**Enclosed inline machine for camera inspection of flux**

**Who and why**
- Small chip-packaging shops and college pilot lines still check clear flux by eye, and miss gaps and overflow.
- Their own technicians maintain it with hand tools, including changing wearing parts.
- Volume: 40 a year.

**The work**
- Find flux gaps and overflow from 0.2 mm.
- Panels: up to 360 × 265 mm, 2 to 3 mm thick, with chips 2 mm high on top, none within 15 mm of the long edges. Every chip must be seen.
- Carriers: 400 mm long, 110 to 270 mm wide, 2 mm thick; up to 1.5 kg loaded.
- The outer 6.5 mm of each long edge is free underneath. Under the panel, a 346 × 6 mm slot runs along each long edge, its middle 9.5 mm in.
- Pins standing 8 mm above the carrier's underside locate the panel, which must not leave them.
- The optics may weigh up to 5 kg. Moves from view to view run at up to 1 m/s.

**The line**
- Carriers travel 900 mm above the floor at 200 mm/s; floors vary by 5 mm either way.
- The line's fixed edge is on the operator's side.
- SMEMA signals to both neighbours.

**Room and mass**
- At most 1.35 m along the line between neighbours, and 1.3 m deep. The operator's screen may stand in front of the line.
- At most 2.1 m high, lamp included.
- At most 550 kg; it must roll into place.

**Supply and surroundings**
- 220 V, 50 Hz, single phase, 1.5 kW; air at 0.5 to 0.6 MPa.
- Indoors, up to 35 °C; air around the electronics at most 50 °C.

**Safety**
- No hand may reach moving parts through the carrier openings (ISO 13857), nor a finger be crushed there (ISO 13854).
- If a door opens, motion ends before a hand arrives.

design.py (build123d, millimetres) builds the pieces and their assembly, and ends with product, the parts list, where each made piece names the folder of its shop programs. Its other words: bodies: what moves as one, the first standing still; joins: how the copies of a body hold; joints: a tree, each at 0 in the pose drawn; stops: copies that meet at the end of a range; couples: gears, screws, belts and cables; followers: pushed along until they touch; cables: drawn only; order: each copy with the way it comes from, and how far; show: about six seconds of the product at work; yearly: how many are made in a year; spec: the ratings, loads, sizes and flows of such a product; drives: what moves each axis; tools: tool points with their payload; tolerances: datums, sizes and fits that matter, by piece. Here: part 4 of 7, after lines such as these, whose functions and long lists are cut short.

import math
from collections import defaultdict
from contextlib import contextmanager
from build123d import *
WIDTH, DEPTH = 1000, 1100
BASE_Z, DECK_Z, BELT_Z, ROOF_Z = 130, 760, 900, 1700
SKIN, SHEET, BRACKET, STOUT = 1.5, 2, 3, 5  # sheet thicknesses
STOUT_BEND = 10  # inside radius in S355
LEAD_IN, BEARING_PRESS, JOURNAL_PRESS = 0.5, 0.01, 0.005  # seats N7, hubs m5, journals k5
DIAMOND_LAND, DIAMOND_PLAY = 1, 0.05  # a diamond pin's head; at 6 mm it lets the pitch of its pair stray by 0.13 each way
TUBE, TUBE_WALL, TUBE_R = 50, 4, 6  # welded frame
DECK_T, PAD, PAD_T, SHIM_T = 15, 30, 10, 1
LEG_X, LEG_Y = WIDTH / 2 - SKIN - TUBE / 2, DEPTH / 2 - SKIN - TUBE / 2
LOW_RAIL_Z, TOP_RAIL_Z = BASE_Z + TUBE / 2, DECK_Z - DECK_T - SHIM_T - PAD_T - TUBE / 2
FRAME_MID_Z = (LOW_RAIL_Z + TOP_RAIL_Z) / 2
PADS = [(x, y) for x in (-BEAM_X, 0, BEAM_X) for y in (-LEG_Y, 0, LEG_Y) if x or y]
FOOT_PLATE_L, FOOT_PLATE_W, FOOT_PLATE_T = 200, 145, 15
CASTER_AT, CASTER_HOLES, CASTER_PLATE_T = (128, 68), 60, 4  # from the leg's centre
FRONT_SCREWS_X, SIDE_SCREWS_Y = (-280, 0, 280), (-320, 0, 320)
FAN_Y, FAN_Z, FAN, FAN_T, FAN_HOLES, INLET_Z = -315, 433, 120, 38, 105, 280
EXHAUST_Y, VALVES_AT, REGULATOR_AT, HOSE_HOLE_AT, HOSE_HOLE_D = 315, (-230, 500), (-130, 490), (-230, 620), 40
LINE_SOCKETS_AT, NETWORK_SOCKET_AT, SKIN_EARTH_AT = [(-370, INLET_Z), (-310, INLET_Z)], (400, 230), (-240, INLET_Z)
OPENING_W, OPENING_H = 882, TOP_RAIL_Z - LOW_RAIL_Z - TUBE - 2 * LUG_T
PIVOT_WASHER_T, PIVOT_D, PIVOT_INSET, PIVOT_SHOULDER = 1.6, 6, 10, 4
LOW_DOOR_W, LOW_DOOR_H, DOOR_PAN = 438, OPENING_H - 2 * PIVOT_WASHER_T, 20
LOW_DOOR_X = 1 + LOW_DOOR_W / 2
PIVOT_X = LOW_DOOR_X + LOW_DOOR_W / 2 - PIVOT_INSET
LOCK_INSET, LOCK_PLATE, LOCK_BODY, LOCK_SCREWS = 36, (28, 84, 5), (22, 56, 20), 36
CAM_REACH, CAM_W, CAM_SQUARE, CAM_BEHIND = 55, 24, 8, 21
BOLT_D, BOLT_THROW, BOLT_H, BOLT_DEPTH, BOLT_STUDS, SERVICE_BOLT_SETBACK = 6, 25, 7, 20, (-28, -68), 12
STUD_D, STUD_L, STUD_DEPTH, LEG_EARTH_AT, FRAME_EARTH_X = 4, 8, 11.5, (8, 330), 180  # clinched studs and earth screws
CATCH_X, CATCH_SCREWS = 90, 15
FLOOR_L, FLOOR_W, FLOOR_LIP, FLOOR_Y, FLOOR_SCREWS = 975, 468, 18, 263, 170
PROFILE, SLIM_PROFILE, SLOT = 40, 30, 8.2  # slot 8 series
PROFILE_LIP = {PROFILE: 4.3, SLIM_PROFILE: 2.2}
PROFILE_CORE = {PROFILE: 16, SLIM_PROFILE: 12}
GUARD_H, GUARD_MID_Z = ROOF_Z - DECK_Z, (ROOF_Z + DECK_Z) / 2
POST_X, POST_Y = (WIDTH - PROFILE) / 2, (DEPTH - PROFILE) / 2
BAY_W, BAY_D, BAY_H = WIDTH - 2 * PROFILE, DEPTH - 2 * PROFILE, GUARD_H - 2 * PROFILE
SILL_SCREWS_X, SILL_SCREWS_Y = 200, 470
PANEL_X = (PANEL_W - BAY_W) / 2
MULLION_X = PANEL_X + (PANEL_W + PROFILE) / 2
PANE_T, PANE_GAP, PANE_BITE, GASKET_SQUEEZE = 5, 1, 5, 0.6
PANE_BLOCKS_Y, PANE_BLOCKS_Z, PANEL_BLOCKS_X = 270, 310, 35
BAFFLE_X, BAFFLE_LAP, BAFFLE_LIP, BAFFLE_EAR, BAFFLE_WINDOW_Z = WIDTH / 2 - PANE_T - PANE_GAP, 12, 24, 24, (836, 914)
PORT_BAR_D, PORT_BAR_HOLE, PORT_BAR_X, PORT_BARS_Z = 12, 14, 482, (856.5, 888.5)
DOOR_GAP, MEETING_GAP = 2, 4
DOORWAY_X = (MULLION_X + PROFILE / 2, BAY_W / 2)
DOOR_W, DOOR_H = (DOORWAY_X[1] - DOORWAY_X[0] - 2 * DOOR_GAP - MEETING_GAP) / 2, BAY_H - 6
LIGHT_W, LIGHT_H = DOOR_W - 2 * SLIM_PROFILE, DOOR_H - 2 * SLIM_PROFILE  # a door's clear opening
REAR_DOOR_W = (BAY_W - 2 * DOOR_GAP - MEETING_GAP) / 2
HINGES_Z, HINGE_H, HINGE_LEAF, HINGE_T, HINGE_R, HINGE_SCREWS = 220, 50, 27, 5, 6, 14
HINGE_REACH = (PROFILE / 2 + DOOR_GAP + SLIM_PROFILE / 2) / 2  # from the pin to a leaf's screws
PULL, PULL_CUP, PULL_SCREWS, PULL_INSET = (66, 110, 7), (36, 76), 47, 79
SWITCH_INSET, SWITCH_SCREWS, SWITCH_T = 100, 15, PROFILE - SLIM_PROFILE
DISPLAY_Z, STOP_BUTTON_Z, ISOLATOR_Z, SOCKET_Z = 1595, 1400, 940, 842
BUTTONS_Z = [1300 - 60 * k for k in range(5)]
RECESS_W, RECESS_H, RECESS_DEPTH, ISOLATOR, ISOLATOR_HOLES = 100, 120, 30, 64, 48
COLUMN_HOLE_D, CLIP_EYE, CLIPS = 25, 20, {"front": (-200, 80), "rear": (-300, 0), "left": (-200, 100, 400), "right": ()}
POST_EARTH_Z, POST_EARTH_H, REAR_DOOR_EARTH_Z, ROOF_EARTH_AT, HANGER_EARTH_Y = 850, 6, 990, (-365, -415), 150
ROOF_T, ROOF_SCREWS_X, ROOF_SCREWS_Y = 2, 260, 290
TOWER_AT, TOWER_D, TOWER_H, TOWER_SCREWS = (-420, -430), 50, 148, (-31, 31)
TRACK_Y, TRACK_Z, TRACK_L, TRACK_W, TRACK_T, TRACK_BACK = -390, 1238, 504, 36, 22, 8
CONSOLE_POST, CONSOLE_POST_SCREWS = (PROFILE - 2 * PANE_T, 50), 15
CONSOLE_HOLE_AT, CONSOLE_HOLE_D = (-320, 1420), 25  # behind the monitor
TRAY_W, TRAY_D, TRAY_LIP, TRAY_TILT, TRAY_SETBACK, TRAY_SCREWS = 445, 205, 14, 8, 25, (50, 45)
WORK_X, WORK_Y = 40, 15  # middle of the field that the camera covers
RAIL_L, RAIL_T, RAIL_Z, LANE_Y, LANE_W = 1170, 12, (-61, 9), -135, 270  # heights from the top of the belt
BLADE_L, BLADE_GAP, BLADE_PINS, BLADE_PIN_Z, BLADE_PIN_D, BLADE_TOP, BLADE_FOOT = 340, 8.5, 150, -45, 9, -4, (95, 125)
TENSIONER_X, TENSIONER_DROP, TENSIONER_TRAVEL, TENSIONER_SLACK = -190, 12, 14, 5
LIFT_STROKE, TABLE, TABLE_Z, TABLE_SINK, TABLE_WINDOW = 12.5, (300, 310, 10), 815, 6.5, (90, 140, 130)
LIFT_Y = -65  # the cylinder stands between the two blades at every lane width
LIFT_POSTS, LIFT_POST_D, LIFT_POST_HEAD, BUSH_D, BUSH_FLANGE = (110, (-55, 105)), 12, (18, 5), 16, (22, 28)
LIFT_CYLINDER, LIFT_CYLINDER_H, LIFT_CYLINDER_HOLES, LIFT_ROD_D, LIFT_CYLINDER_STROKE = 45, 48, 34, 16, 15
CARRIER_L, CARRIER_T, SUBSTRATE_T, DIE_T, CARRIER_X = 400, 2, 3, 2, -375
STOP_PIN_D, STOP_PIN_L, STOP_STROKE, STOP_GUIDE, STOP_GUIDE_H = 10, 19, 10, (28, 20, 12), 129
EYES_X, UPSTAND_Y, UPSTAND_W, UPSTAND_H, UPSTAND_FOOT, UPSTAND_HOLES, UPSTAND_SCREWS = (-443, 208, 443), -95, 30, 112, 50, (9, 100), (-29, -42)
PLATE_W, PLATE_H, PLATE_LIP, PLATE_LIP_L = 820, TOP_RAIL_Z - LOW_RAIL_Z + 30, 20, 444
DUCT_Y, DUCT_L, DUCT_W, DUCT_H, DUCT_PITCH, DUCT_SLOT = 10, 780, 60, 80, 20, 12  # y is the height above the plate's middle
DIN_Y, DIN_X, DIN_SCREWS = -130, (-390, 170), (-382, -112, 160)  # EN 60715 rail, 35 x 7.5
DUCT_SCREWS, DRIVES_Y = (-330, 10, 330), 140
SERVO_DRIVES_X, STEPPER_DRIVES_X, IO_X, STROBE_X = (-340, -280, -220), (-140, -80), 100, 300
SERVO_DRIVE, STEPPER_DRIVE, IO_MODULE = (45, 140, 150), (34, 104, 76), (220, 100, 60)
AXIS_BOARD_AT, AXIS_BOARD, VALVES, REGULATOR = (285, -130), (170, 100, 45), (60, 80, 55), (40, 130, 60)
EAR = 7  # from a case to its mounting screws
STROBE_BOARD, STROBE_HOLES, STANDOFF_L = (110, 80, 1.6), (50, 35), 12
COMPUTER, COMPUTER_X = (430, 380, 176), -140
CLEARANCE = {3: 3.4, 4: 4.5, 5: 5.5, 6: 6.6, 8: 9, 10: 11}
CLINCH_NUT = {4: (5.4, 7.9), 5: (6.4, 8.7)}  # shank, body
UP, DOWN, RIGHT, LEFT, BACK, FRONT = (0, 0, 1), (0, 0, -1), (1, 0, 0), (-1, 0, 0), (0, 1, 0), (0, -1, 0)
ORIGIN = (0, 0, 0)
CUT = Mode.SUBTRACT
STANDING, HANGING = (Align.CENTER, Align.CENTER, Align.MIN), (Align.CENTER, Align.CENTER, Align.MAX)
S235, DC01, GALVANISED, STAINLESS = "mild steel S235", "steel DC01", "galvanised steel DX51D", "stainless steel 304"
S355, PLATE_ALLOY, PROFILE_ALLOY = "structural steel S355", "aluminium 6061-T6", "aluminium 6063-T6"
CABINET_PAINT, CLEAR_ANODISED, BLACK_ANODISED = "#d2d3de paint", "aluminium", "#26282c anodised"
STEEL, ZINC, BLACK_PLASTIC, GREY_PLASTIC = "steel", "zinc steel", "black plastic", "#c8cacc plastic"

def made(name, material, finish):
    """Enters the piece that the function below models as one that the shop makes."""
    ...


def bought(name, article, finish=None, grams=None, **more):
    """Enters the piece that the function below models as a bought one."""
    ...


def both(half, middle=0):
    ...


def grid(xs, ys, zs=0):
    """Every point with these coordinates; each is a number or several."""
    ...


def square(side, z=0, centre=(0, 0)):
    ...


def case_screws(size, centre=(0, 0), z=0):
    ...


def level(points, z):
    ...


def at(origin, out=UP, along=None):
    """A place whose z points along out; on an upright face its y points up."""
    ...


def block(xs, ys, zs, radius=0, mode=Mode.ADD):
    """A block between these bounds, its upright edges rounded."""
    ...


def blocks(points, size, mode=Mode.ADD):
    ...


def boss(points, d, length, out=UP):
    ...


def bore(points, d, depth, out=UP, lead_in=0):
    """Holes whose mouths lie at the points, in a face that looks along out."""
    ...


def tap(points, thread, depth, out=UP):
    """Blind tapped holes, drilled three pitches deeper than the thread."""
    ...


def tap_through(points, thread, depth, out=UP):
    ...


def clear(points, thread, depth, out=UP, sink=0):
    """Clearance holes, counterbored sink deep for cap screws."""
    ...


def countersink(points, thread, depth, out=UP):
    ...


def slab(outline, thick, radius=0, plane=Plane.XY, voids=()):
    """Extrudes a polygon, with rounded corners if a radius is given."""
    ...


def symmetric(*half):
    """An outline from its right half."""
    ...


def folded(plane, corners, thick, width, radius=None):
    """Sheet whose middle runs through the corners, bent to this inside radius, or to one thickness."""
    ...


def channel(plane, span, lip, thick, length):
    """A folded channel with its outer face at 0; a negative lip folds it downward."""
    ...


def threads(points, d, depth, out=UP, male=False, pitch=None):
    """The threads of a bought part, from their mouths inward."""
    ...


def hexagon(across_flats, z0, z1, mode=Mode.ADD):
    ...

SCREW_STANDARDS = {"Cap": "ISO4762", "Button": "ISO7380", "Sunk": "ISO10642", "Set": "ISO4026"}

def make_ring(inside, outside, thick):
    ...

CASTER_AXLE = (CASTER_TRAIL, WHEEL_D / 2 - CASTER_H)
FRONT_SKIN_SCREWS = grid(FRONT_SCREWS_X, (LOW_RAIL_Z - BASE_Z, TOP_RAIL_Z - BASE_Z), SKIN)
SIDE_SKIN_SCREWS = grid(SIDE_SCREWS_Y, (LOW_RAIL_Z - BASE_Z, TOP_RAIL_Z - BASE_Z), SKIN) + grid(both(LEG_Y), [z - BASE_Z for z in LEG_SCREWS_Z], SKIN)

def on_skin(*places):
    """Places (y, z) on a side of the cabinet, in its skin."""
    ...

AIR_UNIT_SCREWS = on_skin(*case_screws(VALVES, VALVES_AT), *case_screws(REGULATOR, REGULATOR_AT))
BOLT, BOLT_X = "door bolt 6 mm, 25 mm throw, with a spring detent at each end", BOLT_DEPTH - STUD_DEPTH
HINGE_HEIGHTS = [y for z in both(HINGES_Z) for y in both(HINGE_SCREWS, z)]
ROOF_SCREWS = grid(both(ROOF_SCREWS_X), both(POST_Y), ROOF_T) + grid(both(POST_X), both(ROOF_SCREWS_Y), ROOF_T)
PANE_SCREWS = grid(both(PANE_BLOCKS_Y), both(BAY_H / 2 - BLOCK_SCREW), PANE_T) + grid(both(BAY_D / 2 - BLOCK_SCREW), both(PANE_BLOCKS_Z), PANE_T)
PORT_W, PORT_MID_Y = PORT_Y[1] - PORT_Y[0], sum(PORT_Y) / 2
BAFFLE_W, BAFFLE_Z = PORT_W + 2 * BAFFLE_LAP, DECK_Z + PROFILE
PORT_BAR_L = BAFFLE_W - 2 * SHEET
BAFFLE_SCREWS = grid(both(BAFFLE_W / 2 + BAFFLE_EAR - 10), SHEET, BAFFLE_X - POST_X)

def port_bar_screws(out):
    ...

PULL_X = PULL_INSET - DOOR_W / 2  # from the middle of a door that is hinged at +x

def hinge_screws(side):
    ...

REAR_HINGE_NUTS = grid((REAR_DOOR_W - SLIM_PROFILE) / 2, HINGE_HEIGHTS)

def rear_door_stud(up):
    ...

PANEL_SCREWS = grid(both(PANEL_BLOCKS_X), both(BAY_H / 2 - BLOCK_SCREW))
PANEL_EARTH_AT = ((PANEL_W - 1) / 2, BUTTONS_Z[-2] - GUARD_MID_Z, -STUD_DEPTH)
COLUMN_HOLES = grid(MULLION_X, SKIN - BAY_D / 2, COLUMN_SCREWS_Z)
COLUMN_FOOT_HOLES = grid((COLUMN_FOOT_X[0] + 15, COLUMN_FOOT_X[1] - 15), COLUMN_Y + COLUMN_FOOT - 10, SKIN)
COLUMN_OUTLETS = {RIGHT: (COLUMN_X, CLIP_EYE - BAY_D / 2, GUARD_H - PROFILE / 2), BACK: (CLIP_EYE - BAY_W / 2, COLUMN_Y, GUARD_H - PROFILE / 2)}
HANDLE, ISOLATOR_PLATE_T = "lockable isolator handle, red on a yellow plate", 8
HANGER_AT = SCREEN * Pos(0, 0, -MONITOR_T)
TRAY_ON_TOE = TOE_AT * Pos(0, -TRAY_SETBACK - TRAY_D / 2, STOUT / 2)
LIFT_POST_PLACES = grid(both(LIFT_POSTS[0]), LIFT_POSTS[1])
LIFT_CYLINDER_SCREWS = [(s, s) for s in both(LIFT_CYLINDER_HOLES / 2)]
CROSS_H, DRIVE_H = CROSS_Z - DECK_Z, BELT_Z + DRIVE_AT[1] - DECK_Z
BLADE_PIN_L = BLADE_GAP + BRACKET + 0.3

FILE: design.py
@made("Blade pin", "brass C360", "brass")
def make_blade_pin():
    with BuildPart() as pin:
        boss([ORIGIN], BLADE_PIN_D + 4, BLADE_GAP)
        boss([ORIGIN], BLADE_PIN_D, BLADE_PIN_L)
        chamfer(pin.edges().sort_by(Axis.Z)[-1], 0.3)
        Hole(CLEARANCE[4] / 2)
    return pin.part


@made("Lift table", PLATE_ALLOY, "#4a4540 anodised")
def make_lift_table():
    """Drawn about the cylinder's rod; every screw lies flush, so that the rear rail may stand anywhere over it."""
    length, width, thick = TABLE
    with BuildPart() as table:
        block(both(length / 2), both(width / 2, WORK_Y - LIFT_Y), (0, thick), 10)
        block(both(TABLE_WINDOW[0] / 2), both(TABLE_WINDOW[1] / 2, TABLE_WINDOW[2]), (0, thick), 12, CUT)
        clear(level(LIFT_POST_PLACES, thick), 6, thick, sink=TABLE_SINK)  # the posts find their bushes before they are tightened
        countersink(grid(0, 0, thick), 8, thick)
    return table.part


LIFT_POST_L = TABLE_Z - DECK_Z + DECK_T + LIFT_STROKE


@made("Lift post", "stainless steel 303", "stainless steel")
def make_lift_post():
    """With no work in the lane its head meets the bush from below, before the blades meet the edge guides."""
    with BuildPart() as post:
        boss([ORIGIN], LIFT_POST_D - 0.1, LIFT_POST_L)
        boss([ORIGIN], *LIFT_POST_HEAD, DOWN)
        chamfer(post.edges().sort_by(Axis.Z)[-1], LEAD_IN)
        tap(grid(0, 0, LIFT_POST_L), 6, 12)
    return post.part


@made("Lift bush", "phosphor bronze", "bronze")
def make_lift_bush():
    with BuildPart() as bush:
        boss([ORIGIN], BUSH_D + 0.04, DECK_T, DOWN)
        boss([ORIGIN], *BUSH_FLANGE)
        chamfer(bush.edges().sort_by(Axis.Z)[0], LEAD_IN)
        bore(grid(0, 0, -DECK_T), LIFT_POST_D, DECK_T + BUSH_FLANGE[1], DOWN, LEAD_IN)
    return bush.part


LIFT_RAM = "compact air cylinder 32 x 15 with flow controls and two reed switches"
LIFT_PORTS = grid(0, -LIFT_CYLINDER / 2 - 16, (10, 32))


@bought("Lift cylinder", LIFT_RAM, CLEAR_ANODISED, 190)
def make_lift_cylinder():
    with BuildPart() as body:
        block(both(LIFT_CYLINDER / 2), both(LIFT_CYLINDER / 2), (0, LIFT_CYLINDER_H), 3)
        boss(LIFT_PORTS, 12, 17, BACK)
        blocks(grid(LIFT_CYLINDER / 2, both(5), 8), (4, 4, 26))
        bore(grid(0, 0, 8), 32, 10.5 + LIFT_CYLINDER_STROKE, DOWN)
        bore(grid(0, 0, LIFT_CYLINDER_H), LIFT_ROD_D + 0.1, 15)
        clear(level(LIFT_CYLINDER_SCREWS, LIFT_CYLINDER_H), 5, LIFT_CYLINDER_H, sink=5.5)
    return body.part


@bought("Lift piston", LIFT_RAM, "chrome", 90, threads=threads(grid(0, 0, TABLE_Z - DECK_Z), 8, 13))
def make_lift_piston():
    with BuildPart() as piston:
        boss(grid(0, 0, 8), 31.9, 10.5)
        boss(grid(0, 0, 8), LIFT_ROD_D, TABLE_Z - DECK_Z - 8)
        bore(grid(0, 0, TABLE_Z - DECK_Z), 8, 13)
    return piston.part


def upstand(height, radius=STOUT_BEND):
    """An angle on the deck, its face at y = 0."""
    mid = STOUT / 2
    folded(Plane.YZ, [(-UPSTAND_FOOT, mid), (-mid, mid), (-mid, height)], STOUT, UPSTAND_W, radius)
    clear(grid(0, UPSTAND_SCREWS, STOUT), 5, STOUT)


@made("Sensor upstand", S355, ZINC)
def make_sensor_upstand():
    with BuildPart() as angle:
        upstand(UPSTAND_H)
        tap_through(grid(both(UPSTAND_HOLES[0]), 0, UPSTAND_HOLES[1]), 3, STOUT, BACK)
    return angle.part


@made("Stop upstand", S355, ZINC)
def make_stop_upstand():
    with BuildPart() as angle:
        upstand(STOP_GUIDE_H + STOP_GUIDE[2] / 2)
        tap_through(grid(both(UPSTAND_HOLES[0]), 0, (UPSTAND_HOLES[1], STOP_GUIDE_H)), 3, STOUT, BACK)
    return angle.part


@made("Tensioner upstand", S235, ZINC)
def make_tensioner_upstand():
    middle = CROSS_H - TENSIONER_DROP - TENSIONER_SLACK + TENSIONER_TRAVEL / 2
    with BuildPart() as angle:
        upstand(middle + TENSIONER_TRAVEL + 2, STOUT)
        with BuildSketch(Plane.XZ):
            with Locations((0, middle)):
                SlotCenterToCenter(TENSIONER_TRAVEL, CLEARANCE[5], rotation=90)
        extrude(amount=STOUT, mode=CUT)
    return angle.part


STOP_GUIDE_SCREWS = grid(both(UPSTAND_HOLES[0]), STOP_GUIDE[1])


@made("Stop guide", PLATE_ALLOY, CLEAR_ANODISED)
def make_stop_guide():
    """Takes the carrier's knock off the cylinder's rod."""
    width, depth, height = STOP_GUIDE
    with BuildPart() as guide:
        block(both(width / 2), (0, depth), both(height / 2))
        bore([(0, STOP_BODY[1] / 2, -height / 2)], STOP_PIN_D, height, DOWN, LEAD_IN)
        clear(STOP_GUIDE_SCREWS, 3, depth, BACK)
    return guide.part


STOP_RAM, STOP_BODY = "free-mount air cylinder 10 x 10 with flow controls and two reed switches", (26, 15, 46)

STOP_PIN_Z = BELT_Z + BLADE_TOP - STOP_PIN_L - DECK_Z - UPSTAND_HOLES[1]
STOP_PORTS = grid(0, STOP_BODY[1] + 10, (-30, -10))


@bought("Stop cylinder", STOP_RAM, CLEAR_ANODISED, 45)
def make_stop_cylinder():
    width, thick, height = STOP_BODY
    with BuildPart() as body:
        block(both(width / 2), (0, thick), (8 - height, 8), 1)
        boss(STOP_PORTS, 8, 10, FRONT)
        bore([(0, thick / 2, -12)], 10, 8 + STOP_STROKE)
        bore([(0, thick / 2, 8)], 4.1, 21)
        clear(grid(both(UPSTAND_HOLES[0]), thick), 3, thick, BACK)
    return body.part


@bought("Stop piston", STOP_RAM, "chrome", 8, threads=threads(grid(0, 0, STOP_PIN_Z + 8), 4, 12, male=True))
def make_stop_piston():
    with BuildPart() as piston:
        boss(grid(0, 0, -30), 9.9, 8)
        boss(grid(0, 0, -30), 4, STOP_PIN_Z + 38)
        hexagon(7, STOP_PIN_Z - 3, STOP_PIN_Z)
    return piston.part


@made("Stop pin", "acetal (POM)", "white plastic")
def make_stop_pin():
    with BuildPart() as pin:
        boss([ORIGIN], STOP_PIN_D - 0.3, STOP_PIN_L)
        tap([ORIGIN], 4, 10, DOWN)
    return pin.part


EYE_T, EYE_LEAD = 11, -24


@bought("Carrier sensor", "photoelectric sensor with background suppression, set to 40 mm, 24 V", BLACK_PLASTIC, 20)
def make_carrier_sensor():
    """Sees a carrier on the belts, but neither the chain tray nor the optical head above it."""
    with BuildPart() as sensor:
        block(both(12), (0, EYE_T), (EYE_LEAD, 8), 1)
        boss(grid(both(4), EYE_T / 2, 8), 6, 1)
        clear(grid(both(UPSTAND_HOLES[0]), EYE_T), 3, EYE_T, BACK)
    return sensor.part


CARRIER_PINS = grid(both(BLADE_L / 2), 0)


@bought("Carrier", "process carrier 400 x 270", "#55585e plastic", 520, prop=True)
def make_carrier():
    """The blades rise through its slots."""
    with BuildPart() as carrier:
        block(both(CARRIER_L / 2), both(LANE_W / 2 - 0.5), (0, CARRIER_T), 5)
        blocks(grid(0, both(LANE_W / 2 - BLADE_GAP - BRACKET / 2)), (BLADE_L + 6, BRACKET + 3, CARRIER_T), CUT)
        boss(CARRIER_PINS, 4, RAIL_Z[1] - 1)
    return carrier.part


@bought("Substrate panel", "panel of 24 fluxed substrates", "#2f7d4f plastic", 560)
def make_substrate_panel():
    with BuildPart() as panel:
        block(both(BLADE_L / 2 + 10), both(LANE_W / 2 - 3), (0, SUBSTRATE_T), 3)
        with Locations((0, 0, SUBSTRATE_T)), GridLocations(54, 58, 6, 4):
            Box(38, 38, DIE_T, align=STANDING)
        bore(level(CARRIER_PINS, SUBSTRATE_T), 4.2, SUBSTRATE_T)
    return panel.part


# ================================================================ Electrics and air
# What is screwed to the plate: piece, size, and the middle of each copy
PLATE_UNITS = [
    ("Servo drive", SERVO_DRIVE, [(x, DRIVES_Y) for x in SERVO_DRIVES_X]),
    ("Stepper drive", STEPPER_DRIVE, [(x, DRIVES_Y) for x in STEPPER_DRIVES_X]),
    ("IO module", IO_MODULE, [(IO_X, DRIVES_Y)]),
    ("Axis board", AXIS_BOARD, [AXIS_BOARD_AT]),
]
PLATE_SCREWS = grid((FRONT_SCREWS_X[0], FRONT_SCREWS_X[-1]), both(TOP_RAIL_Z - FRAME_MID_Z), SHEET)
UNIT_SCREWS = [p for _, size, centres in PLATE_UNITS for centre in centres for p in case_screws(size, centre)]
PLATE_NUTS = UNIT_SCREWS + grid(DIN_SCREWS, DIN_Y) + grid(DUCT_SCREWS, DUCT_Y)
STROBE_POSTS = grid(both(STROBE_HOLES[0]), both(STROBE_HOLES[1]))
EARTH_AT = (140, -218, SHEET)
STANDOFF_D, LUG_SHEET, LUG_REACH, LUG_BARREL_H = 4.2, 0.8, 16, 2.4


@made("Electrical plate", GALVANISED, ZINC)
def make_electrical_plate():
    with BuildPart() as plate:
        channel(Plane.XZ, PLATE_W, PLATE_LIP, SHEET, PLATE_LIP_L)
        block(both(PLATE_W / 2 - 2 * SHEET - 0.5), both(PLATE_H / 2), (0, SHEET))
        clear(PLATE_SCREWS, 4, SHEET)
        bore(PLATE_NUTS, CLINCH_NUT[4][0], SHEET, DOWN)
        bore([EARTH_AT], STUD_D, SHEET)
        with Locations((STROBE_X, DRIVES_Y, SHEET)):
            bore(STROBE_POSTS, STANDOFF_D, SHEET)
    return plate.part


@bought("Earth lock washer", "serrated lock washer DIN 6798 M4", ZINC, 0.2)
def make_earth_lock_washer():
    return make_ring(4.3, 8, LUG_SHEET)


@bought("Earth lug", "crimped ring lug M4 for the earth wire", "chrome", 1)
def make_earth_lug():
    with BuildPart() as lug:
        block(both(4), (-4, LUG_REACH), (0, LUG_SHEET), 3)
        boss([(0, LUG_REACH, LUG_BARREL_H)], 4, 9, FRONT)
        Hole(4.3 / 2)
    return lug.part


COMPUTER_SCREWS = grid(both(COMPUTER[0] / 2 + EAR + 3), both(COMPUTER[1] / 2 - 40), SHEET)


@made("Floor pan", GALVANISED, ZINC)
def make_floor_pan():
    """The rear one is the computer's shelf."""
    with BuildPart() as floor:
        channel(Plane.YZ, FLOOR_W, FLOOR_LIP, SHEET, FLOOR_L)
        clear(grid(both(LEG_X), both(FLOOR_SCREWS), SHEET), 4, SHEET)
        with Locations((COMPUTER_X, 0)):
            bore(COMPUTER_SCREWS, CLINCH_NUT[4][0], SHEET)
    return floor.part


@bought("Computer", "industrial computer with motion, vision and network cards, 230 V 250 W", "#33363b paint", 12000)
def make_computer():
    length, width, height = COMPUTER
    with BuildPart() as computer:
        block(both(length / 2), both(width / 2), (0, height), 4)
        block(both(length / 2 + 20), both(width / 2 - 25), (0, SHEET), 4)
        blocks(grid([-190 + 12 * k for k in range(14)], width / 2, 30), (6, 6, 115), CUT)
        blocks(grid([60 + 22 * k for k in range(6)], width / 2, 45), (14, 8, 90))
        clear(COMPUTER_SCREWS, 4, SHEET)
    return computer.part


def eared_case(size):
    width, height, depth = size
    block(both(width / 2), both(height / 2), (0, depth), 2)
    block(both(min(width, 40) / 2), both(height / 2 + 2 * EAR), (0, SHEET), 2)
    clear(case_screws(size, z=SHEET), 4, SHEET)


def drive_case(size):
    width, height, depth = size
    with BuildPart() as drive:
        eared_case(size)
        blocks(grid(-width / 2, 0, range(10, depth - 20, 8)), (12, height, 4), CUT)  # heat sink
        blocks(grid(0, (-height / 3, 0, height / 3), depth), (16, height / 4, 10))  # keyed plugs
    return drive.part


@bought("Servo drive", "AC servo drive, 220 V, 2.8 A rated, 9 A peak, with pulse input, quick stop, dynamic brake and brake output", "#2b2e34 plastic", 900)
def make_servo_drive():
    return drive_case(SERVO_DRIVE)


@bought("Stepper drive", "stepper driver, 24 V, 4.2 A peak", "#2b2e34 plastic", 280)
def make_stepper_drive():
    return drive_case(STEPPER_DRIVE)


@bought("IO module", "isolated terminal module, 32 inputs and 32 outputs, 24 V", "#2e7048 plastic", 600)
def make_io_module():
    with BuildPart() as module:
        eared_case(IO_MODULE)
        blocks(grid((-78, -26, 26, 78), both(38), IO_MODULE[2]), (46, 12, 10))
    return module.part


@bought("Axis board", "terminal module of the motion card: five axes of 4 MHz pulse and direction, encoder, limit and position-trigger lines, 24 V", "#2e7048 plastic", 450)
def make_axis_board():
    with BuildPart() as module:
        eared_case(AXIS_BOARD)
        blocks(grid((-52, 0, 52), both(38), AXIS_BOARD[2]), (46, 12, 10))
    return module.part


@bought("Valve block", "air valve block: two 5/2 solenoid valves and a dump valve, 24 V 1 W each", GREY_PLASTIC, 420)
def make_valve_block():
    with BuildPart() as valves:
        eared_case(VALVES)
        blocks(grid(both(10), 0, 22), (2, VALVES[1], VALVES[2]), CUT)
        boss(grid((-20, 0, 20), both(12), VALVES[2]), 11, 10)
    return valves.part


@bought("Air regulator", "air filter regulator with gauge, drain, lockable shut-off valve and 8 mm push-in inlet, G1/4", GREY_PLASTIC, 380)
def make_air_regulator():
    with BuildPart() as regulator:
        eared_case(REGULATOR)
        block(both(REGULATOR[0] / 2), both(REGULATOR[1] / 2), (SHEET, REGULATOR[2]), mode=CUT)
        block(both(REGULATOR[0] / 2), (-10, 30), (0, REGULATOR[2]), 4)
        boss(grid(0, -10, 38), 36, REGULATOR[1] / 2 - 10, FRONT)
        boss(grid(0, 30, 38), 30, REGULATOR[1] / 2 - 30, BACK)
        boss(grid(0, 10, REGULATOR[2]), 36, 16)
        boss(grid(0, 10, 38), 18, REGULATOR[0] / 2 + 40, LEFT)  # shut-off valve and inlet
        blocks(grid(-REGULATOR[0] / 2 - 18, 10, 38), (24, 6, 22))
        bore(grid(-REGULATOR[0] / 2 - 40, 10, 38), 8, 16, LEFT)
    return regulator.part


DIN_W, DIN_H = 35, 7.5


@bought("Mounting rail", "mounting rail EN 60715, 35 x 7.5", ZINC, 180)
def make_mounting_rail():
    with BuildPart() as rail:
        slab(symmetric((13.5, 0), (13.5, DIN_H - 1), (DIN_W / 2, DIN_H - 1), (DIN_W / 2, DIN_H), (12.5, DIN_H), (12.5, 1)), DIN_X[1] - DIN_X[0], plane=Plane.YZ.offset(DIN_X[0]))
        clear(grid(DIN_SCREWS, 0, 1), 4, 1)
    return rail.part


# What clips on the rail: width, height and depth, and where each copy sits
RAIL_UNITS = {
    "Breaker": ((36, 84, 72), [-350]),
    "Mains filter": ((46, 90, 70), [-300]),
    "Contactor": ((45, 78, 86), [-240, -180]),
    "Safety relay": ((23, 100, 114), [-140]),
    "Power supply": ((60, 124, 114), [-70, 10]),
    "Terminal strip": ((96, 60, 66), [100]),
}


def rail_unit(name):
    """A case with a terminal step at top and bottom, and two catches behind the rail's lips."""
    width, height, depth = RAIL_UNITS[name][0]
    lip = DIN_W / 2
    side = symmetric((lip, DIN_H), (lip, DIN_H - 1), (lip - 0.6, DIN_H - 1), (lip, 3), (height / 2, 3), (height / 2, depth - 12), (22, depth - 12), (22, depth))
    with BuildPart() as unit:
        slab(side, width, plane=Plane.YZ.offset(-width / 2))
        with Locations((0, 0, depth - 12)), GridLocations(10, height - 8, width // 10, 2):
            Cylinder(2.5, 4, align=HANGING, mode=CUT)
    return unit.part


@bought("Breaker", "circuit breaker with earth leakage trip, two poles, 230 V 16 A", "white plastic", 220)
def make_breaker():
    return rail_unit("Breaker")


@bought("Mains filter", "mains filter, 230 V 16 A", ZINC, 350)
def make_mains_filter():
    return rail_unit("Mains filter")


@bought("Contactor", "contactor 230 V 18 A, coil 24 V", "#50545a plastic", 340)
def make_contactor():
    return rail_unit("Contactor")


@bought("Safety relay", "two-channel safety relay with instant and 0.2 s off-delayed contacts, 24 V", "yellow plastic", 190)
def make_safety_relay():
    return rail_unit("Safety relay")


@bought("Power supply", "enclosed power supply 230 V to 24 V 10 A", CLEAR_ANODISED, 1000)
def make_power_supply():
    return rail_unit("Power supply")


@bought("Terminal strip", "terminal block strip with fuses and earth terminals", GREY_PLASTIC, 260)
def make_terminal_strip():
    return rail_unit("Terminal strip")


@bought("Wiring duct", "slotted wiring duct 60 x 80", "#8d9296 plastic", 450)
def make_wiring_duct():
    with BuildPart() as duct:
        block(both(DUCT_L / 2), both(DUCT_W / 2), (0, DUCT_H))
        block(both(DUCT_L / 2), both(DUCT_W / 2 - 2), (2, DUCT_H), mode=CUT)
        with Locations((0, 0, 6)), GridLocations(DUCT_PITCH, 0, DUCT_L // DUCT_PITCH, 1):
            Box(DUCT_SLOT, DUCT_W, DUCT_H - 12, align=STANDING, mode=CUT)
        clear(grid(DUCT_SCREWS, 0, 2), 4, 2)
    return duct.part


@made("Strobe board", "FR4", "green")
def make_strobe_board():
    length, width, thick = STROBE_BOARD
    with BuildPart() as board:
        Box(length, width, thick, align=STANDING)
        bore(level(STROBE_POSTS, thick), 3.2, thick)
    return board.part


@bought("Board standoff", f"STANDOFF M3x{STANDOFF_L}")
def make_board_standoff():
    return make_ring(3, STANDOFF_D, STANDOFF_L)


# ================================================================ Assembly plan
# Each call below places copies, gives them to a body and adds their step to the order of assembly.
# Screws on the gantry, the lift and the conveyor go in with medium thread locker
# Ground k5 journals, m6 dowels and clinched fasteners are press fits that are drawn at their nominal size
PLACES, BODIES = defaultdict(list), defaultdict(list, frame=[])
JOINS, JOINTS, STOPS, COUPLES, FOLLOWERS, ORDER = [], [], [], [], [], []
benches, LUGS_AT = [ORDER], {}


def point(place, local=ORIGIN):
    return [round(v, 3) for v in (place * Pos(local)).position]


def direction(place, local=UP):
    return [round(v, 5) + 0.0 for v in (place * Pos(local)).position - place.position]


def lay(piece, place, body="frame"):
    """Places one copy, and returns its name."""
    PLACES[piece].append(place)
    name = f"{piece}-{len(PLACES[piece])}"
    BODIES[body].append(name)
    return name


def step(names, way=None, travel=60, **more):
    motion = {"from": list(way), "travel": travel} if way and benches[-1] else {}
    benches[-1].append({"put": list(names), **motion, **more})


def fit_all(piece, places, way=UP, travel=60, body="frame"):
    """Puts copies in, each from its own direction way; those that come the same way share a step."""
    names, batches = [], defaultdict(list)
    for place in places:
        names.append(lay(piece, place, body))
        batches[tuple(direction(place, way))].append(names[-1])
    for heading, batch in batches.items():
        step(batch, heading, travel)
    return names


def fit(piece, place, way=UP, travel=60, body="frame"):
    return fit_all(piece, [place], way, travel, body)[0]


def join(first, others, how):
    JOINS.extend([first, other, how] for other in ([others] if isinstance(others, str) else others))


@contextmanager
def bench(name, way=None, travel=60, **more):
    """What is fitted inside is built aside, and then goes in as one."""
    benches.append([])
    yield
    steps = benches.pop()
    benches[-1].append({"group": name, "steps": steps})
    step(["@" + name], way, travel, **more)


def screws(kind, d, length, place, seats, out=UP, body="frame", approach=2):
    """Screws whose heads bear at the seats, given in the coordinates of place."""
    piece = f"{kind} screw M{d}x{length}"
    bought(piece, f"{SCREW_STANDARDS[kind]} M{d}x{length}", ZINC if kind == "Button" else None)
    return fit_all(piece, [place * at(p, out) for p in seats], UP, length + approach, body)


def clinch_nuts(thread, sheet, place, seats, out, body="frame"):
    piece = f"Clinch nut M{thread}"
    bought(piece, f"CLINCH M{thread}")
    for nut in fit_all(piece, [place * at(p, out) for p in seats], UP, 30, body):
        join(nut, sheet, "press")


def clinch_studs(sheet, places, body):
    join(sheet, fit_all("Clinch stud", places, DOWN, 20, body), "press")


def earth_lug(name, seat, body="frame"):
    """A lug on a lock washer that bites bare metal; the wire leaves along the seat's y."""
    LUGS_AT[name] = seat * Pos(0, 0, LUG_SHEET)
    fit("Earth lock washer", seat, UP, 15, body)
    fit("Earth lug", LUGS_AT[name], UP, 15, body)
    return seat * Pos(0, 0, 2 * LUG_SHEET)


def earth_screw(name, seat, body="frame"):
    screws("Button", 4, 6, earth_lug(name, seat, body), [ORIGIN], body=body)


def earth_stud(name, sheet, far_face, thick, body="frame"):
    clinch_studs(sheet, [far_face], body)
    fit("Nut M4", earth_lug(name, far_face * Pos(0, 0, thick), body), UP, 15, body)


def dowels(d, holder, place, mouths, out=UP, body="frame"):
    """Dowels three diameters long, pressed half way into holder."""
    piece = f"Dowel {d}x{3 * d}"
    bought(piece, f"ISO2338 {d}x{3 * d}")
    for pin in fit_all(piece, [place * at(p, out) * Pos(0, 0, -1.5 * d) for p in mouths], UP, 20, body):
        join(pin, holder, "press")


def diamond_pin(d, holder, seat, body="frame"):
    """Pressed half way into holder; the seat's x lies in line with its round partner, so that its lands stand across that line."""
    piece = f"Diamond pin {d}x{3 * d}"
    bought(piece, f"hardened diamond locating pin {d} x {3 * d}, shank p6, head {d - DIAMOND_PLAY:g}", STEEL)
    join(fit(piece, seat * Pos(0, 0, -1.5 * d), UP, 20, body), holder, "press")


def pin_pair(d, holder, place, mouths, out=UP, body="frame"):
    """A round dowel that locates, and a diamond pin that clocks."""
    first, second = mouths
    dowels(d, holder, place, [first], out, body)
    diamond_pin(d, holder, place * at(second, out, tuple(Vector(second) - Vector(first))), body)


def slot_nuts(place, mouths, out, along, lip, travel, body="frame", piece="Slot nut"):
    """Nuts that slide in along a slot, to lie under the lips at the mouths."""
    fit_all(piece, [place * at(p, out, along) * Pos(0, 0, -lip) for p in mouths], RIGHT, travel, body)


def joint(kind, name, on, place, axis=UP, moves=None, **more):
    JOINTS.append({"name": name, "type": kind, "on": on, "moves": moves or name, "at": point(place), "axis": direction(place, axis), **more})


WORLD, HALF_TURN = Location(), Rot(0, 0, 180)
FACES = {"front": WORLD, "rear": HALF_TURN}
CORNERS = [(sx, sy) for sx in (-1, 1) for sy in (-1, 1)]


def weld_frame():
    """MIG welded on a level bed, drilled and tapped as one, then powder coated."""
    legs, rails = {}, {}
    for sx, sy in CORNERS:
        upright = sx == sy
        plate = fit("Foot plate", at((sx * LEG_X, sy * LEG_Y, BASE_Z - FOOT_PLATE_T * upright), UP if upright else DOWN, (-sx, 0, 0)))
        legs[sx, sy] = fit("Frame leg", at((sx * LEG_X, sy * LEG_Y, BASE_Z), UP, (sx, 0, 0)))
        join(plate, legs[sx, sy], "weld")
    for z, roll, way in ((LOW_RAIL_Z, 180, DOWN), (TOP_RAIL_Z, 0, UP)):
        sides = [fit("Frame side rail", at((sx * LEG_X, 0, z), UP, (sx, 0, 0)), UP, 700) for sx in (-1, 1)]
        for sx, side in zip((-1, 1), sides):
            join(side, [legs[sx, -1], legs[sx, 1]], "weld")
        for sy in (-1, 0, 1):
            rails[z, sy] = fit("Frame cross rail", Pos(0, sy * LEG_Y, z) * Rot(0, 0, 180 * (sy > 0)) * Rot(0, roll, 0), way, 700)
            join(rails[z, sy], [legs[-1, sy], legs[1, sy]] if sy else sides, "weld")
    for (x, y), pad in zip(PADS, fit_all("Deck pad", [Pos(x, y, TOP_RAIL_Z + TUBE / 2) for x, y in PADS])):
        join(pad, rails[TOP_RAIL_Z, round(y / LEG_Y)], "weld")
    for sy, turn in zip((-1, 1), FACES.values()):
        for z, roll in ((LOW_RAIL_Z, 0), (TOP_RAIL_Z, 180)):
            places = [turn * Pos(x, PIVOT_INSET - DEPTH / 2, z) * Rot(0, roll, 0) * Pos(0, 0, TUBE / 2) for x in both(PIVOT_X)]
            join(rails[z, sy], fit_all("Pivot lug", places, FRONT), "weld")


def fit_feet():
    under = BASE_Z - FOOT_PLATE_T
    for sx, sy in CORNERS:
        mount = Pos(sx * (LEG_X - CASTER_AT[0]), sy * (LEG_Y - CASTER_AT[1]), under) * Rot(0, 0, 90)
        wheel = mount * at((CASTER_AXLE[0], 0, CASTER_AXLE[1]), BACK)
        step([lay("Caster fork", mount), lay("Caster wheel", wheel)], DOWN)
        screws("Cap", 8, 16, mount, square(CASTER_HOLES, -CASTER_PLATE_T), DOWN)
        with bench(f"foot {sx} {sy}", DOWN, 80):
            floor = Pos(sx * LEG_X, sy * LEG_Y, 0)
            fit("Levelling foot", floor)
            fit("Foot nut", floor * at((0, 0, under), DOWN), DOWN, 100)


SILL_Z, HEAD_RAIL_Z = DECK_Z + PROFILE / 2, ROOF_Z - PROFILE / 2
LIP, SLIM_LIP = PROFILE_LIP[PROFILE], PROFILE_LIP[SLIM_PROFILE]
FRONT_BAY = at((sum(DOORWAY_X) / 2, -DEPTH / 2, GUARD_MID_Z), FRONT)
REAR_BAY = at((0, DEPTH / 2, GUARD_MID_Z), BACK)
SWITCH_X = MEETING_GAP / 2 + SWITCH_INSET
SWITCH_MOUTHS = [(x, HEAD_RAIL_Z - GUARD_MID_Z, -PROFILE) for middle in both(SWITCH_X) for x in both(SWITCH_SCREWS, middle)]
# Each wall: its rails' piece, length, middle and direction, the way out, and where its panel blocks sit
WALLS = {
    "front": ("Guard cross rail", BAY_W, (0, -POST_Y), RIGHT, FRONT, both(PANEL_BLOCKS_X, PANEL_X)),
    "rear": ("Guard cross rail", BAY_W, (0, POST_Y), RIGHT, BACK, ()),
    "left": ("Guard side rail", BAY_D, (-POST_X, 0), BACK, LEFT, both(PANE_BLOCKS_Y)),
    "right": ("Guard side rail", BAY_D, (POST_X, 0), BACK, RIGHT, both(PANE_BLOCKS_Y)),
}
BAFFLES_AT = {"left": at((-BAFFLE_X, PORT_MID_Y, BAFFLE_Z), RIGHT), "right": at((BAFFLE_X, PORT_MID_Y, BAFFLE_Z), LEFT)}
UPRIGHTS = {"front": ("Mullion", MULLION_X, MULLION_X), "right": ("Console post", TRACK_Y, both(CONSOLE_POST_SCREWS, TRACK_Y))}  # piece, place, screws


def end_screws(place, length, lip, body="frame"):
    """Button heads in a rail's core: they slide into the next profile's slot and are tightened through its key hole."""
    screws("Button", 8, 20, place, grid(0, 0, length / 2 + lip), UP, body)
    screws("Button", 8, 20, place, grid(0, 0, -length / 2 - lip), DOWN, body)


def panel_blocks(profile, mouths, out, outside, way):
    along = tuple(Vector(outside).cross(Vector(out)))
    names = [lay("Panel block", at(p, out, along)) for p in mouths]
    if names:
        step(names, way, DEPTH)
        join(profile, names, "clamp")


def erect_guard():
    core = PROFILE_CORE[PROFILE] / 2
    for wall, (piece, length, middle, along, outside, mounts) in WALLS.items():
        sill = at((*middle, SILL_Z), along)
        with bench(f"{wall} sill", outside, 200):
            rail = fit(piece, sill)
            if wall in BAFFLES_AT:
                slot_nuts(BAFFLES_AT[wall] * Pos(0, -SHEET, 0), BAFFLE_SCREWS, BACK, RIGHT, LIP, DEPTH)
            for s in sorted(mounts, key=abs):
                panel_blocks(rail, [point(sill, (0, PROFILE / 2, s))], UP, outside, direction(sill, UP if s > 0 else DOWN))
            end_screws(sill, length, LIP)
            if wall in UPRIGHTS:
                upright, where, bolts = UPRIGHTS[wall]
                fit(upright, Pos(point(sill, (0, GUARD_MID_Z - SILL_Z, where))))
                screws("Cap", 8, 45, sill, grid(0, -core, bolts), FRONT)
        screws("Cap", 8, 40, sill, grid(0, core, both(SILL_SCREWS_X if along == RIGHT else SILL_SCREWS_Y)), BACK)
    guard_ports()
    for sx, sy in CORNERS:
        post = fit("Guard post", Pos(sx * POST_X, sy * POST_Y, GUARD_MID_Z))
        clamp = at((sx * POST_X, sy * BAY_D / 2, POST_EARTH_Z), (0, -sy, 0), (0, 0, sx * sy))
        join(post, fit("Earthing clamp", clamp, (sx * sy, 0, 0), GUARD_H), "clamp")
        earth_screw(f"post {sx} {sy}", clamp * Pos(0, 0, POST_EARTH_H))
        panel_blocks(post, grid(sx * POST_X, sy * BAY_D / 2, both(PANE_BLOCKS_Z, GUARD_MID_Z)), (0, -sy, 0), (sx, 0, 0), UP)
    slot_nuts(DECK_AT * Pos(0, -SKIN, 0), COLUMN_HOLES, BACK, UP, LIP, GUARD_H)
    for bay, door in ((FRONT_BAY, DOOR_W), (REAR_BAY, REAR_DOOR_W)):
        slot_nuts(bay, grid(both(door + DOOR_GAP + (MEETING_GAP + PROFILE) / 2), HINGE_HEIGHTS), UP, BACK, LIP, GUARD_H)
    for wall, (piece, length, middle, along, outside, mounts) in WALLS.items():
        head = at((*middle, HEAD_RAIL_Z), along) * HALF_TURN
        with bench(f"{wall} head rail", UP, 100):
            rail = fit(piece, head)
            panel_blocks(rail, [point(head, (0, PROFILE / 2, s)) for s in mounts], DOWN, outside, along)
            slot_nuts(head, grid(0, -PROFILE / 2, both(ROOF_SCREWS_X if along == RIGHT else ROOF_SCREWS_Y)), FRONT, UP, LIP, DEPTH)
            if along == RIGHT:
                slot_nuts(FRONT_BAY if wall == "front" else REAR_BAY, SWITCH_MOUTHS, DOWN, RIGHT, LIP, WIDTH)
            end_screws(head, length, LIP)
            inward = tuple(-v for v in outside)
            join(rail, fit_all("Cable clip", [at(point(head, (0, 0, s)), inward, along) * Pos(0, 0, PROFILE / 2) for s in CLIPS[wall]], UP, 20), "snap")
        if wall in UPRIGHTS:
            screws("Cap", 8, 45, head, grid(0, -core, UPRIGHTS[wall][2]), FRONT)
    for number, cap in enumerate(fit_all("Post cap", [Pos(sx * POST_X, sy * POST_Y, ROOF_Z) for sx, sy in CORNERS]), 1):
        join(cap, f"Guard post-{number}", "press")


def guard_ports():
    for x, place, way in zip(both(PORT_BAR_X), BAFFLES_AT.values(), (FRONT, BACK)):
        step([lay("Port bar", at((x, PORT_MID_Y, z), BACK)) for z in PORT_BARS_Z], way, PORT_BAR_L)
        fit("Port baffle", place, DOWN, 130)
        screws("Button", 5, 10, place, BAFFLE_SCREWS, BACK, approach=BAFFLE_LIP)
        for out in (LEFT, RIGHT):
            screws("Button", 5, 10, place, port_bar_screws(out), out)


PANEL_AT = at((PANEL_X, PANE_T - SKIN - DEPTH / 2, GUARD_MID_Z), FRONT)


def panel_fittings(piece, places):
    fit_all(piece, places)
    fit_all("Ring nut", [place * at((0, 0, -SKIN), DOWN) for place in places])


def fit_button_panel():
    def height(z):
        return PANEL_AT * Pos(0, z - GUARD_MID_Z, 0)

    recess = height(ISOLATOR_Z) * Pos(0, 0, -SKIN - RECESS_DEPTH)
    with bench("button panel", FRONT, 150):
        join(fit("Button panel", PANEL_AT), fit("Isolator recess", recess, DOWN), "weld")  # TIG stitches
        earth_stud("panel", "Button panel-1", PANEL_AT * at(PANEL_EARTH_AT, LEFT, DOWN), SKIN)
        fit("Isolator", recess, DOWN)
        knob = recess * Pos(0, 0, SKIN + ISOLATOR_PLATE_T)
        handle = [lay("Isolator plate", recess * Pos(0, 0, SKIN)), lay("Isolator knob", knob, "isolator")]
        step(handle, FRONT)
        joint("hinge", "isolator", "frame", knob, range=[0, 90], holds_by=handle)
        screws("Button", 4, 16, recess, square(ISOLATOR_HOLES, SKIN + ISOLATOR_PLATE_T))
        panel_fittings("Push button", [height(z) for z in BUTTONS_Z])
        panel_fittings("Stop button", [height(STOP_BUTTON_Z)])
        panel_fittings("USB socket", [height(SOCKET_Z)])
        join(fit("Pressure display", height(DISPLAY_Z)), "Button panel-1", "snap")
    screws("Button", 5, 10, PANEL_AT, PANEL_SCREWS)
    with bench("column cover", path=[[0, 5, 0], [PROFILE + 5, 0, 0], [0, 0, GUARD_H]]):
        fit("Column cover", DECK_AT)
        fit_all("Column grommet", [DECK_AT * at(mouth, out) * Pos(0, 0, -SKIN) for out, mouth in COLUMN_OUTLETS.items()], UP, 20)
    screws("Button", 5, 10, DECK_AT, COLUMN_HOLES, BACK)
    screws("Button", 5, 10, DECK_AT, COLUMN_FOOT_HOLES)


def close_guard():
    right, left = (at((x, 0, GUARD_MID_Z), RIGHT) for x in (WIDTH / 2 - PANE_T, -WIDTH / 2))
    fit("Right pane", right, UP, 120)
    screws("Button", 5, 12, right, PANE_SCREWS)
    fit("Pane grommet", right * Pos(CONSOLE_HOLE_AT[0], CONSOLE_HOLE_AT[1] - GUARD_MID_Z))
    fit("Left pane", left, DOWN, 120)
    screws("Button", 5, 12, left, level(PANE_SCREWS, 0), DOWN)
    for bay in (FRONT_BAY, REAR_BAY):
        fit_all("Door switch", [bay * at((x, HEAD_RAIL_Z - GUARD_MID_Z, -PROFILE), DOWN, LEFT) for x in both(SWITCH_X)], BACK, 100)
        screws("Button", 5, 20, bay, level(SWITCH_MOUTHS, -PROFILE - SWITCH_T), DOWN)
    roof, tower = Pos(0, 0, ROOF_Z), Pos(*TOWER_AT, ROOF_Z + ROOF_T)
    with bench("roof", UP, 60):
        clinch_nuts(4, fit("Roof", roof), tower, grid(TOWER_SCREWS, 0, -ROOF_T), DOWN)
        earth_stud("roof", "Roof-1", at((*ROOF_EARTH_AT, ROOF_Z + ROOF_T), DOWN), ROOF_T)
        fit("Signal tower", tower)
        screws("Button", 4, 12, tower, grid(TOWER_SCREWS, 0, 8))
    screws("Button", 5, 10, roof, ROOF_SCREWS)


def fit_lock(place, door):
    """The cam lies behind the other door of the pair, which is bolted to the frame."""
    lock = f"{door} lock"
    pair = [lay("Lock case", place, door), lay("Lock barrel", place, lock)]
    step(pair, direction(place))
    screws("Button", 3, 5, place, grid(0, both(LOCK_SCREWS), -SKIN), DOWN, door)
    fit("Lock cam", place * Pos(0, 0, -CAM_BEHIND - STOUT), DOWN, body=lock)
    screws("Button", 5, 8, place, grid(0, 0, -CAM_BEHIND - STOUT), DOWN, lock)
    joint("hinge", lock, door, place, range=[0, 90], holds_by=pair)


def fit_bolt(place, door, sheet, width, height, setback=0):
    """It shoots down into the frame, and is reached once the other door is open."""
    seat, bolt = place * at((SKIN - width / 2, height / 2 - setback, -STUD_DEPTH), RIGHT, DOWN), f"{door} bolt"
    clinch_studs(sheet, [seat * Pos(0, y, -SKIN) for y in BOLT_STUDS], door)
    pair = [lay("Bolt case", seat, door), lay("Door bolt", seat, bolt)]
    step(pair, path=[direction(seat, (0, 0, 7)), direction(seat, (40, 0, 0))])
    fit_all("Nut M4", [seat * Pos(0, y, SHEET) for y in BOLT_STUDS], UP, 20, door)
    joint("slide", bolt, door, seat * Pos(BOLT_X, 0, BOLT_H), FRONT, range=[0, BOLT_THROW], holds_by=pair)
    for end in (0, BOLT_THROW):
        stop(bolt, end, *pair)


def way_in(bay, sill_z, bolted):
    """A door whose bolt is shot goes in foot first, and is then tilted upright."""
    tilt = {"at": [*point(bay)[:2], sill_z], "axis": direction(bay, RIGHT), "angle": 4}
    path = [direction(bay, (0, 14, 1)), direction(bay, (0, 0, 100))]
    return {"turn": tilt, "path": path} if bolted else {"path": path[1:]}


def released(door):
    """What has to move before that steel door can swing."""
    first = door.replace("left", "right")
    return {f"{first} lock": 90, **({first: 90, f"{door} bolt": BOLT_THROW} if door != first else {})}


def door_places(bay, width, gap=MEETING_GAP):
    """Right and left door of a pair; the left is the right one turned half round."""
    middle = Pos((width + gap) / 2, 0, 0)
    return {"right": bay * middle, "left": bay * HALF_TURN * middle}


def hang_door(door, place, width, swing, magnet, switch, **more):
    pins = [place * Pos(width / 2 - SLIM_PROFILE / 2 + HINGE_REACH, z, HINGE_R) for z in both(HINGES_Z)]
    for pin in pins:
        step([lay("Hinge post leaf", pin), lay("Hinge door leaf", pin, door)], direction(pin))
        screws("Sunk", 5, 16, pin, hinge_screws(1))
        screws("Sunk", 5, 12, pin, hinge_screws(-1), body=door)
    joint("hinge", door, "frame", pins[0], BACK, range=[0, swing], holds_by=[magnet, switch], **more)


def fit_glazed_doors():
    for (side, place), swing, switch in zip(door_places(FRONT_BAY, DOOR_W).items(), (128, 175), (2, 1)):
        door, middle = f"{side} glazed door", place * Pos(0, 0, -SLIM_PROFILE / 2)
        top = (DOOR_H - SLIM_PROFILE) / 2 * (1 if side == "right" else -1)
        stile_x = (DOOR_W - SLIM_PROFILE) / 2
        key = place * at((SWITCH_INSET - DOOR_W / 2, top, -SLIM_PROFILE), DOWN)
        with bench(door, FRONT, 100):
            pane = fit("Door pane", middle * Pos(0, 0, -PANE_T / 2), body=door)
            gasket = lay("Pane gasket", middle, door)
            step([gasket], in_place="wound")  # a strip that is pushed on round the pane
            for y in (top, -top):
                rail = middle * at((0, y, 0), RIGHT, BACK)
                fit("Door rail", rail, (math.copysign(1, y), 0, 0), body=door)
                end_screws(rail, LIGHT_W, SLIM_LIP, door)
            slot_nuts(key, grid(both(SWITCH_SCREWS), 0), UP, RIGHT, SLIM_LIP, DOOR_W, door)
            for piece, x in zip(("Door stile", "Hinge stile"), both(stile_x)):
                fit(piece, middle * at((x, 0, 0), BACK), UP, GUARD_H, door)
            slot_nuts(place, grid(stile_x, HINGE_HEIGHTS), UP, BACK, SLIM_LIP, DOOR_H, door, "Flat slot nut")
            fit("Door pull", middle * Pos(PULL_X, 0, PANE_T / 2), body=door)
            screws("Button", 3, 10, middle, grid(PULL_X, both(PULL_SCREWS), -PANE_T / 2), DOWN, door)
            magnet = fit("Switch magnet", key, body=door)
            screws("Cap", 5, 12, key, grid(both(SWITCH_SCREWS), 0, SWITCH_T - 5.2), body=door)
        hang_door(door, place, DOOR_W, swing, magnet, f"Door switch-{switch}")


def fit_rear_doors():
    for (side, place), switch in zip(door_places(REAR_BAY, REAR_DOOR_W).items(), (4, 3)):
        door, up = f"{side} service door", 1 if side == "right" else -1
        key = place * Pos(SWITCH_INSET - REAR_DOOR_W / 2, up * (DOOR_H - SLIM_PROFILE) / 2, 0)
        with bench(door, **way_in(REAR_BAY, DECK_Z + PROFILE, side == "left")):
            sheet = fit("Rear lock door" if side == "right" else "Rear door", place, body=door)
            clinch_nuts(5, sheet, place, level(REAR_HINGE_NUTS, -SKIN), DOWN, door)
            earth_stud(door, sheet, place * at(rear_door_stud(up), LEFT, (0, 0, -up)), SKIN, door)
            magnet = fit("Tall switch magnet", key * at((0, 0, -SKIN), DOWN), body=door)
            screws("Button", 5, 10, key, grid(both(SWITCH_SCREWS), 0), body=door)
            if side == "right":
                fit_lock(place * Pos(LOCK_INSET - REAR_DOOR_W / 2, 0, 0), door)
            else:
                fit_bolt(place, door, sheet, REAR_DOOR_W, DOOR_H, SERVICE_BOLT_SETBACK)
        hang_door(door, place, REAR_DOOR_W, 180, magnet, f"Door switch-{switch}", after=released(door))


def on_side(sx, place):
    return at((sx * WIDTH / 2, *place), (sx, 0, 0))


def fit_services(sheet, skin):
    clinch_nuts(4, sheet, skin, AIR_UNIT_SCREWS, UP)
    for piece, size, place in (("Valve block", VALVES, VALVES_AT), ("Air regulator", REGULATOR, REGULATOR_AT)):
        fit(piece, on_side(-1, place))
        screws("Button", 4, 6, on_side(-1, place), case_screws(size, z=SHEET))
    fit("Hose grommet", skin * Pos(*on_skin(HOSE_HOLE_AT)[0][:2]))
    panel_fittings("Line socket", [on_side(-1, place) for place in LINE_SOCKETS_AT])
    panel_fittings("Network socket", [on_side(-1, NETWORK_SOCKET_AT)])

def close_cabinet():
    for sx, piece, blower, fan_y in ((1, "Side skin", "Fan", FAN_Y), (-1, "Service skin", "Exhaust fan", EXHAUST_Y)):
        skin = at((sx * (WIDTH - SKIN) / 2 - SKIN / 2, 0, BASE_Z), RIGHT)
        fan = on_side(sx, (fan_y, FAN_Z)) * Pos(0, 0, -SKIN)
        with bench(f"side skin {sx}", (sx, 0, 0), 80):
            sheet = fit(piece, skin)
            earth_stud(f"skin {sx}", sheet, at((sx * WIDTH / 2, *SKIN_EARTH_AT), (-sx, 0, 0)), SKIN)
            fit(blower, fan, DOWN)
            screws("Button", 4, 10, fan, square(FAN_HOLES, SKIN))
            if sx > 0:
                panel_fittings("Mains gland", [on_side(sx, (FAN_Y, INLET_Z))])
            else:
                fit_services(sheet, skin)
        screws("Button", 4, 8, skin, level(SIDE_SKIN_SCREWS, SKIN * (sx > 0)), (0, 0, sx))
    for turn in FACES.values():
        skin, (bonding, *plain) = turn * at((0, SKIN - DEPTH / 2, BASE_Z), FRONT), FRONT_SKIN_SCREWS
        fit("Front skin", skin)
        screws("Button", 4, 8, skin, plain)
        fit("Earth lock washer", skin * Pos(bonding), UP, 15)
        screws("Button", 4, 8, skin, level([bonding], SKIN + LUG_SHEET))


def fit_cabinet_doors():
    for face, turn in FACES.items():
        bay = turn * at((0, -DEPTH / 2, FRAME_MID_Z), FRONT)
        for (side, place), x in zip(door_places(bay, LOW_DOOR_W, 2 * LOW_DOOR_X - LOW_DOOR_W).items(), (CATCH_X, -CATCH_X)):
            door = f"{face} {side} door"
            mount = turn * at((x, -LEG_Y, TOP_RAIL_Z - TUBE / 2), DOWN, LEFT)
            catch = fit("Door catch", mount)
            screws("Button", 4, 8, mount, grid(both(CATCH_SCREWS), 0, 4))
            axis = place * Pos(LOW_DOOR_W / 2 - PIVOT_INSET, 0, -PIVOT_INSET)
            lugs = [axis * at((0, sy * OPENING_H / 2, 0), (0, -sy, 0)) for sy in (-1, 1)]
            fit("Pivot washer", min(lugs, key=lambda lug: lug.position.Z))  # as much again is play at the top
            hand = 1 if side == "right" else -1
            earth_screw(f"{door} leg", turn * at((hand * (LEG_X - TUBE / 2), LEG_EARTH_AT[0] - LEG_Y, LEG_EARTH_AT[1]), (-hand, 0, 0)))
            with bench(door, **way_in(bay, BASE_Z + TUBE, side == "left")):
                sheet = fit("Cabinet lock door" if side == "right" else "Cabinet door", place, body=door)
                earth_stud(door, sheet, place * at((LOW_DOOR_W / 2, 0, -STUD_DEPTH), LEFT, DOWN if side == "right" else UP), SKIN, door)
                if side == "right":
                    fit_lock(place * Pos(LOCK_INSET - LOW_DOOR_W / 2, 0, 0), door)
                else:
                    fit_bolt(place, door, sheet, LOW_DOOR_W, LOW_DOOR_H)
            for lug in lugs:
                path = [direction(lug, (0, 0, 100)), direction(place, (0, 0, -55)), direction(place, (150, 0, 0))]
                step([lay("Pivot screw", lug * Pos(0, 0, PIVOT_SHOULDER))], path=path)
            joint("hinge", door, "frame", axis, BACK, range=[0, 100], holds_by=[catch, sheet], after=released(door))


TRAY_AT = HANGER_AT * TRAY_ON_TOE
TRAY_FRONT = SHEET - TRAY_D / 2
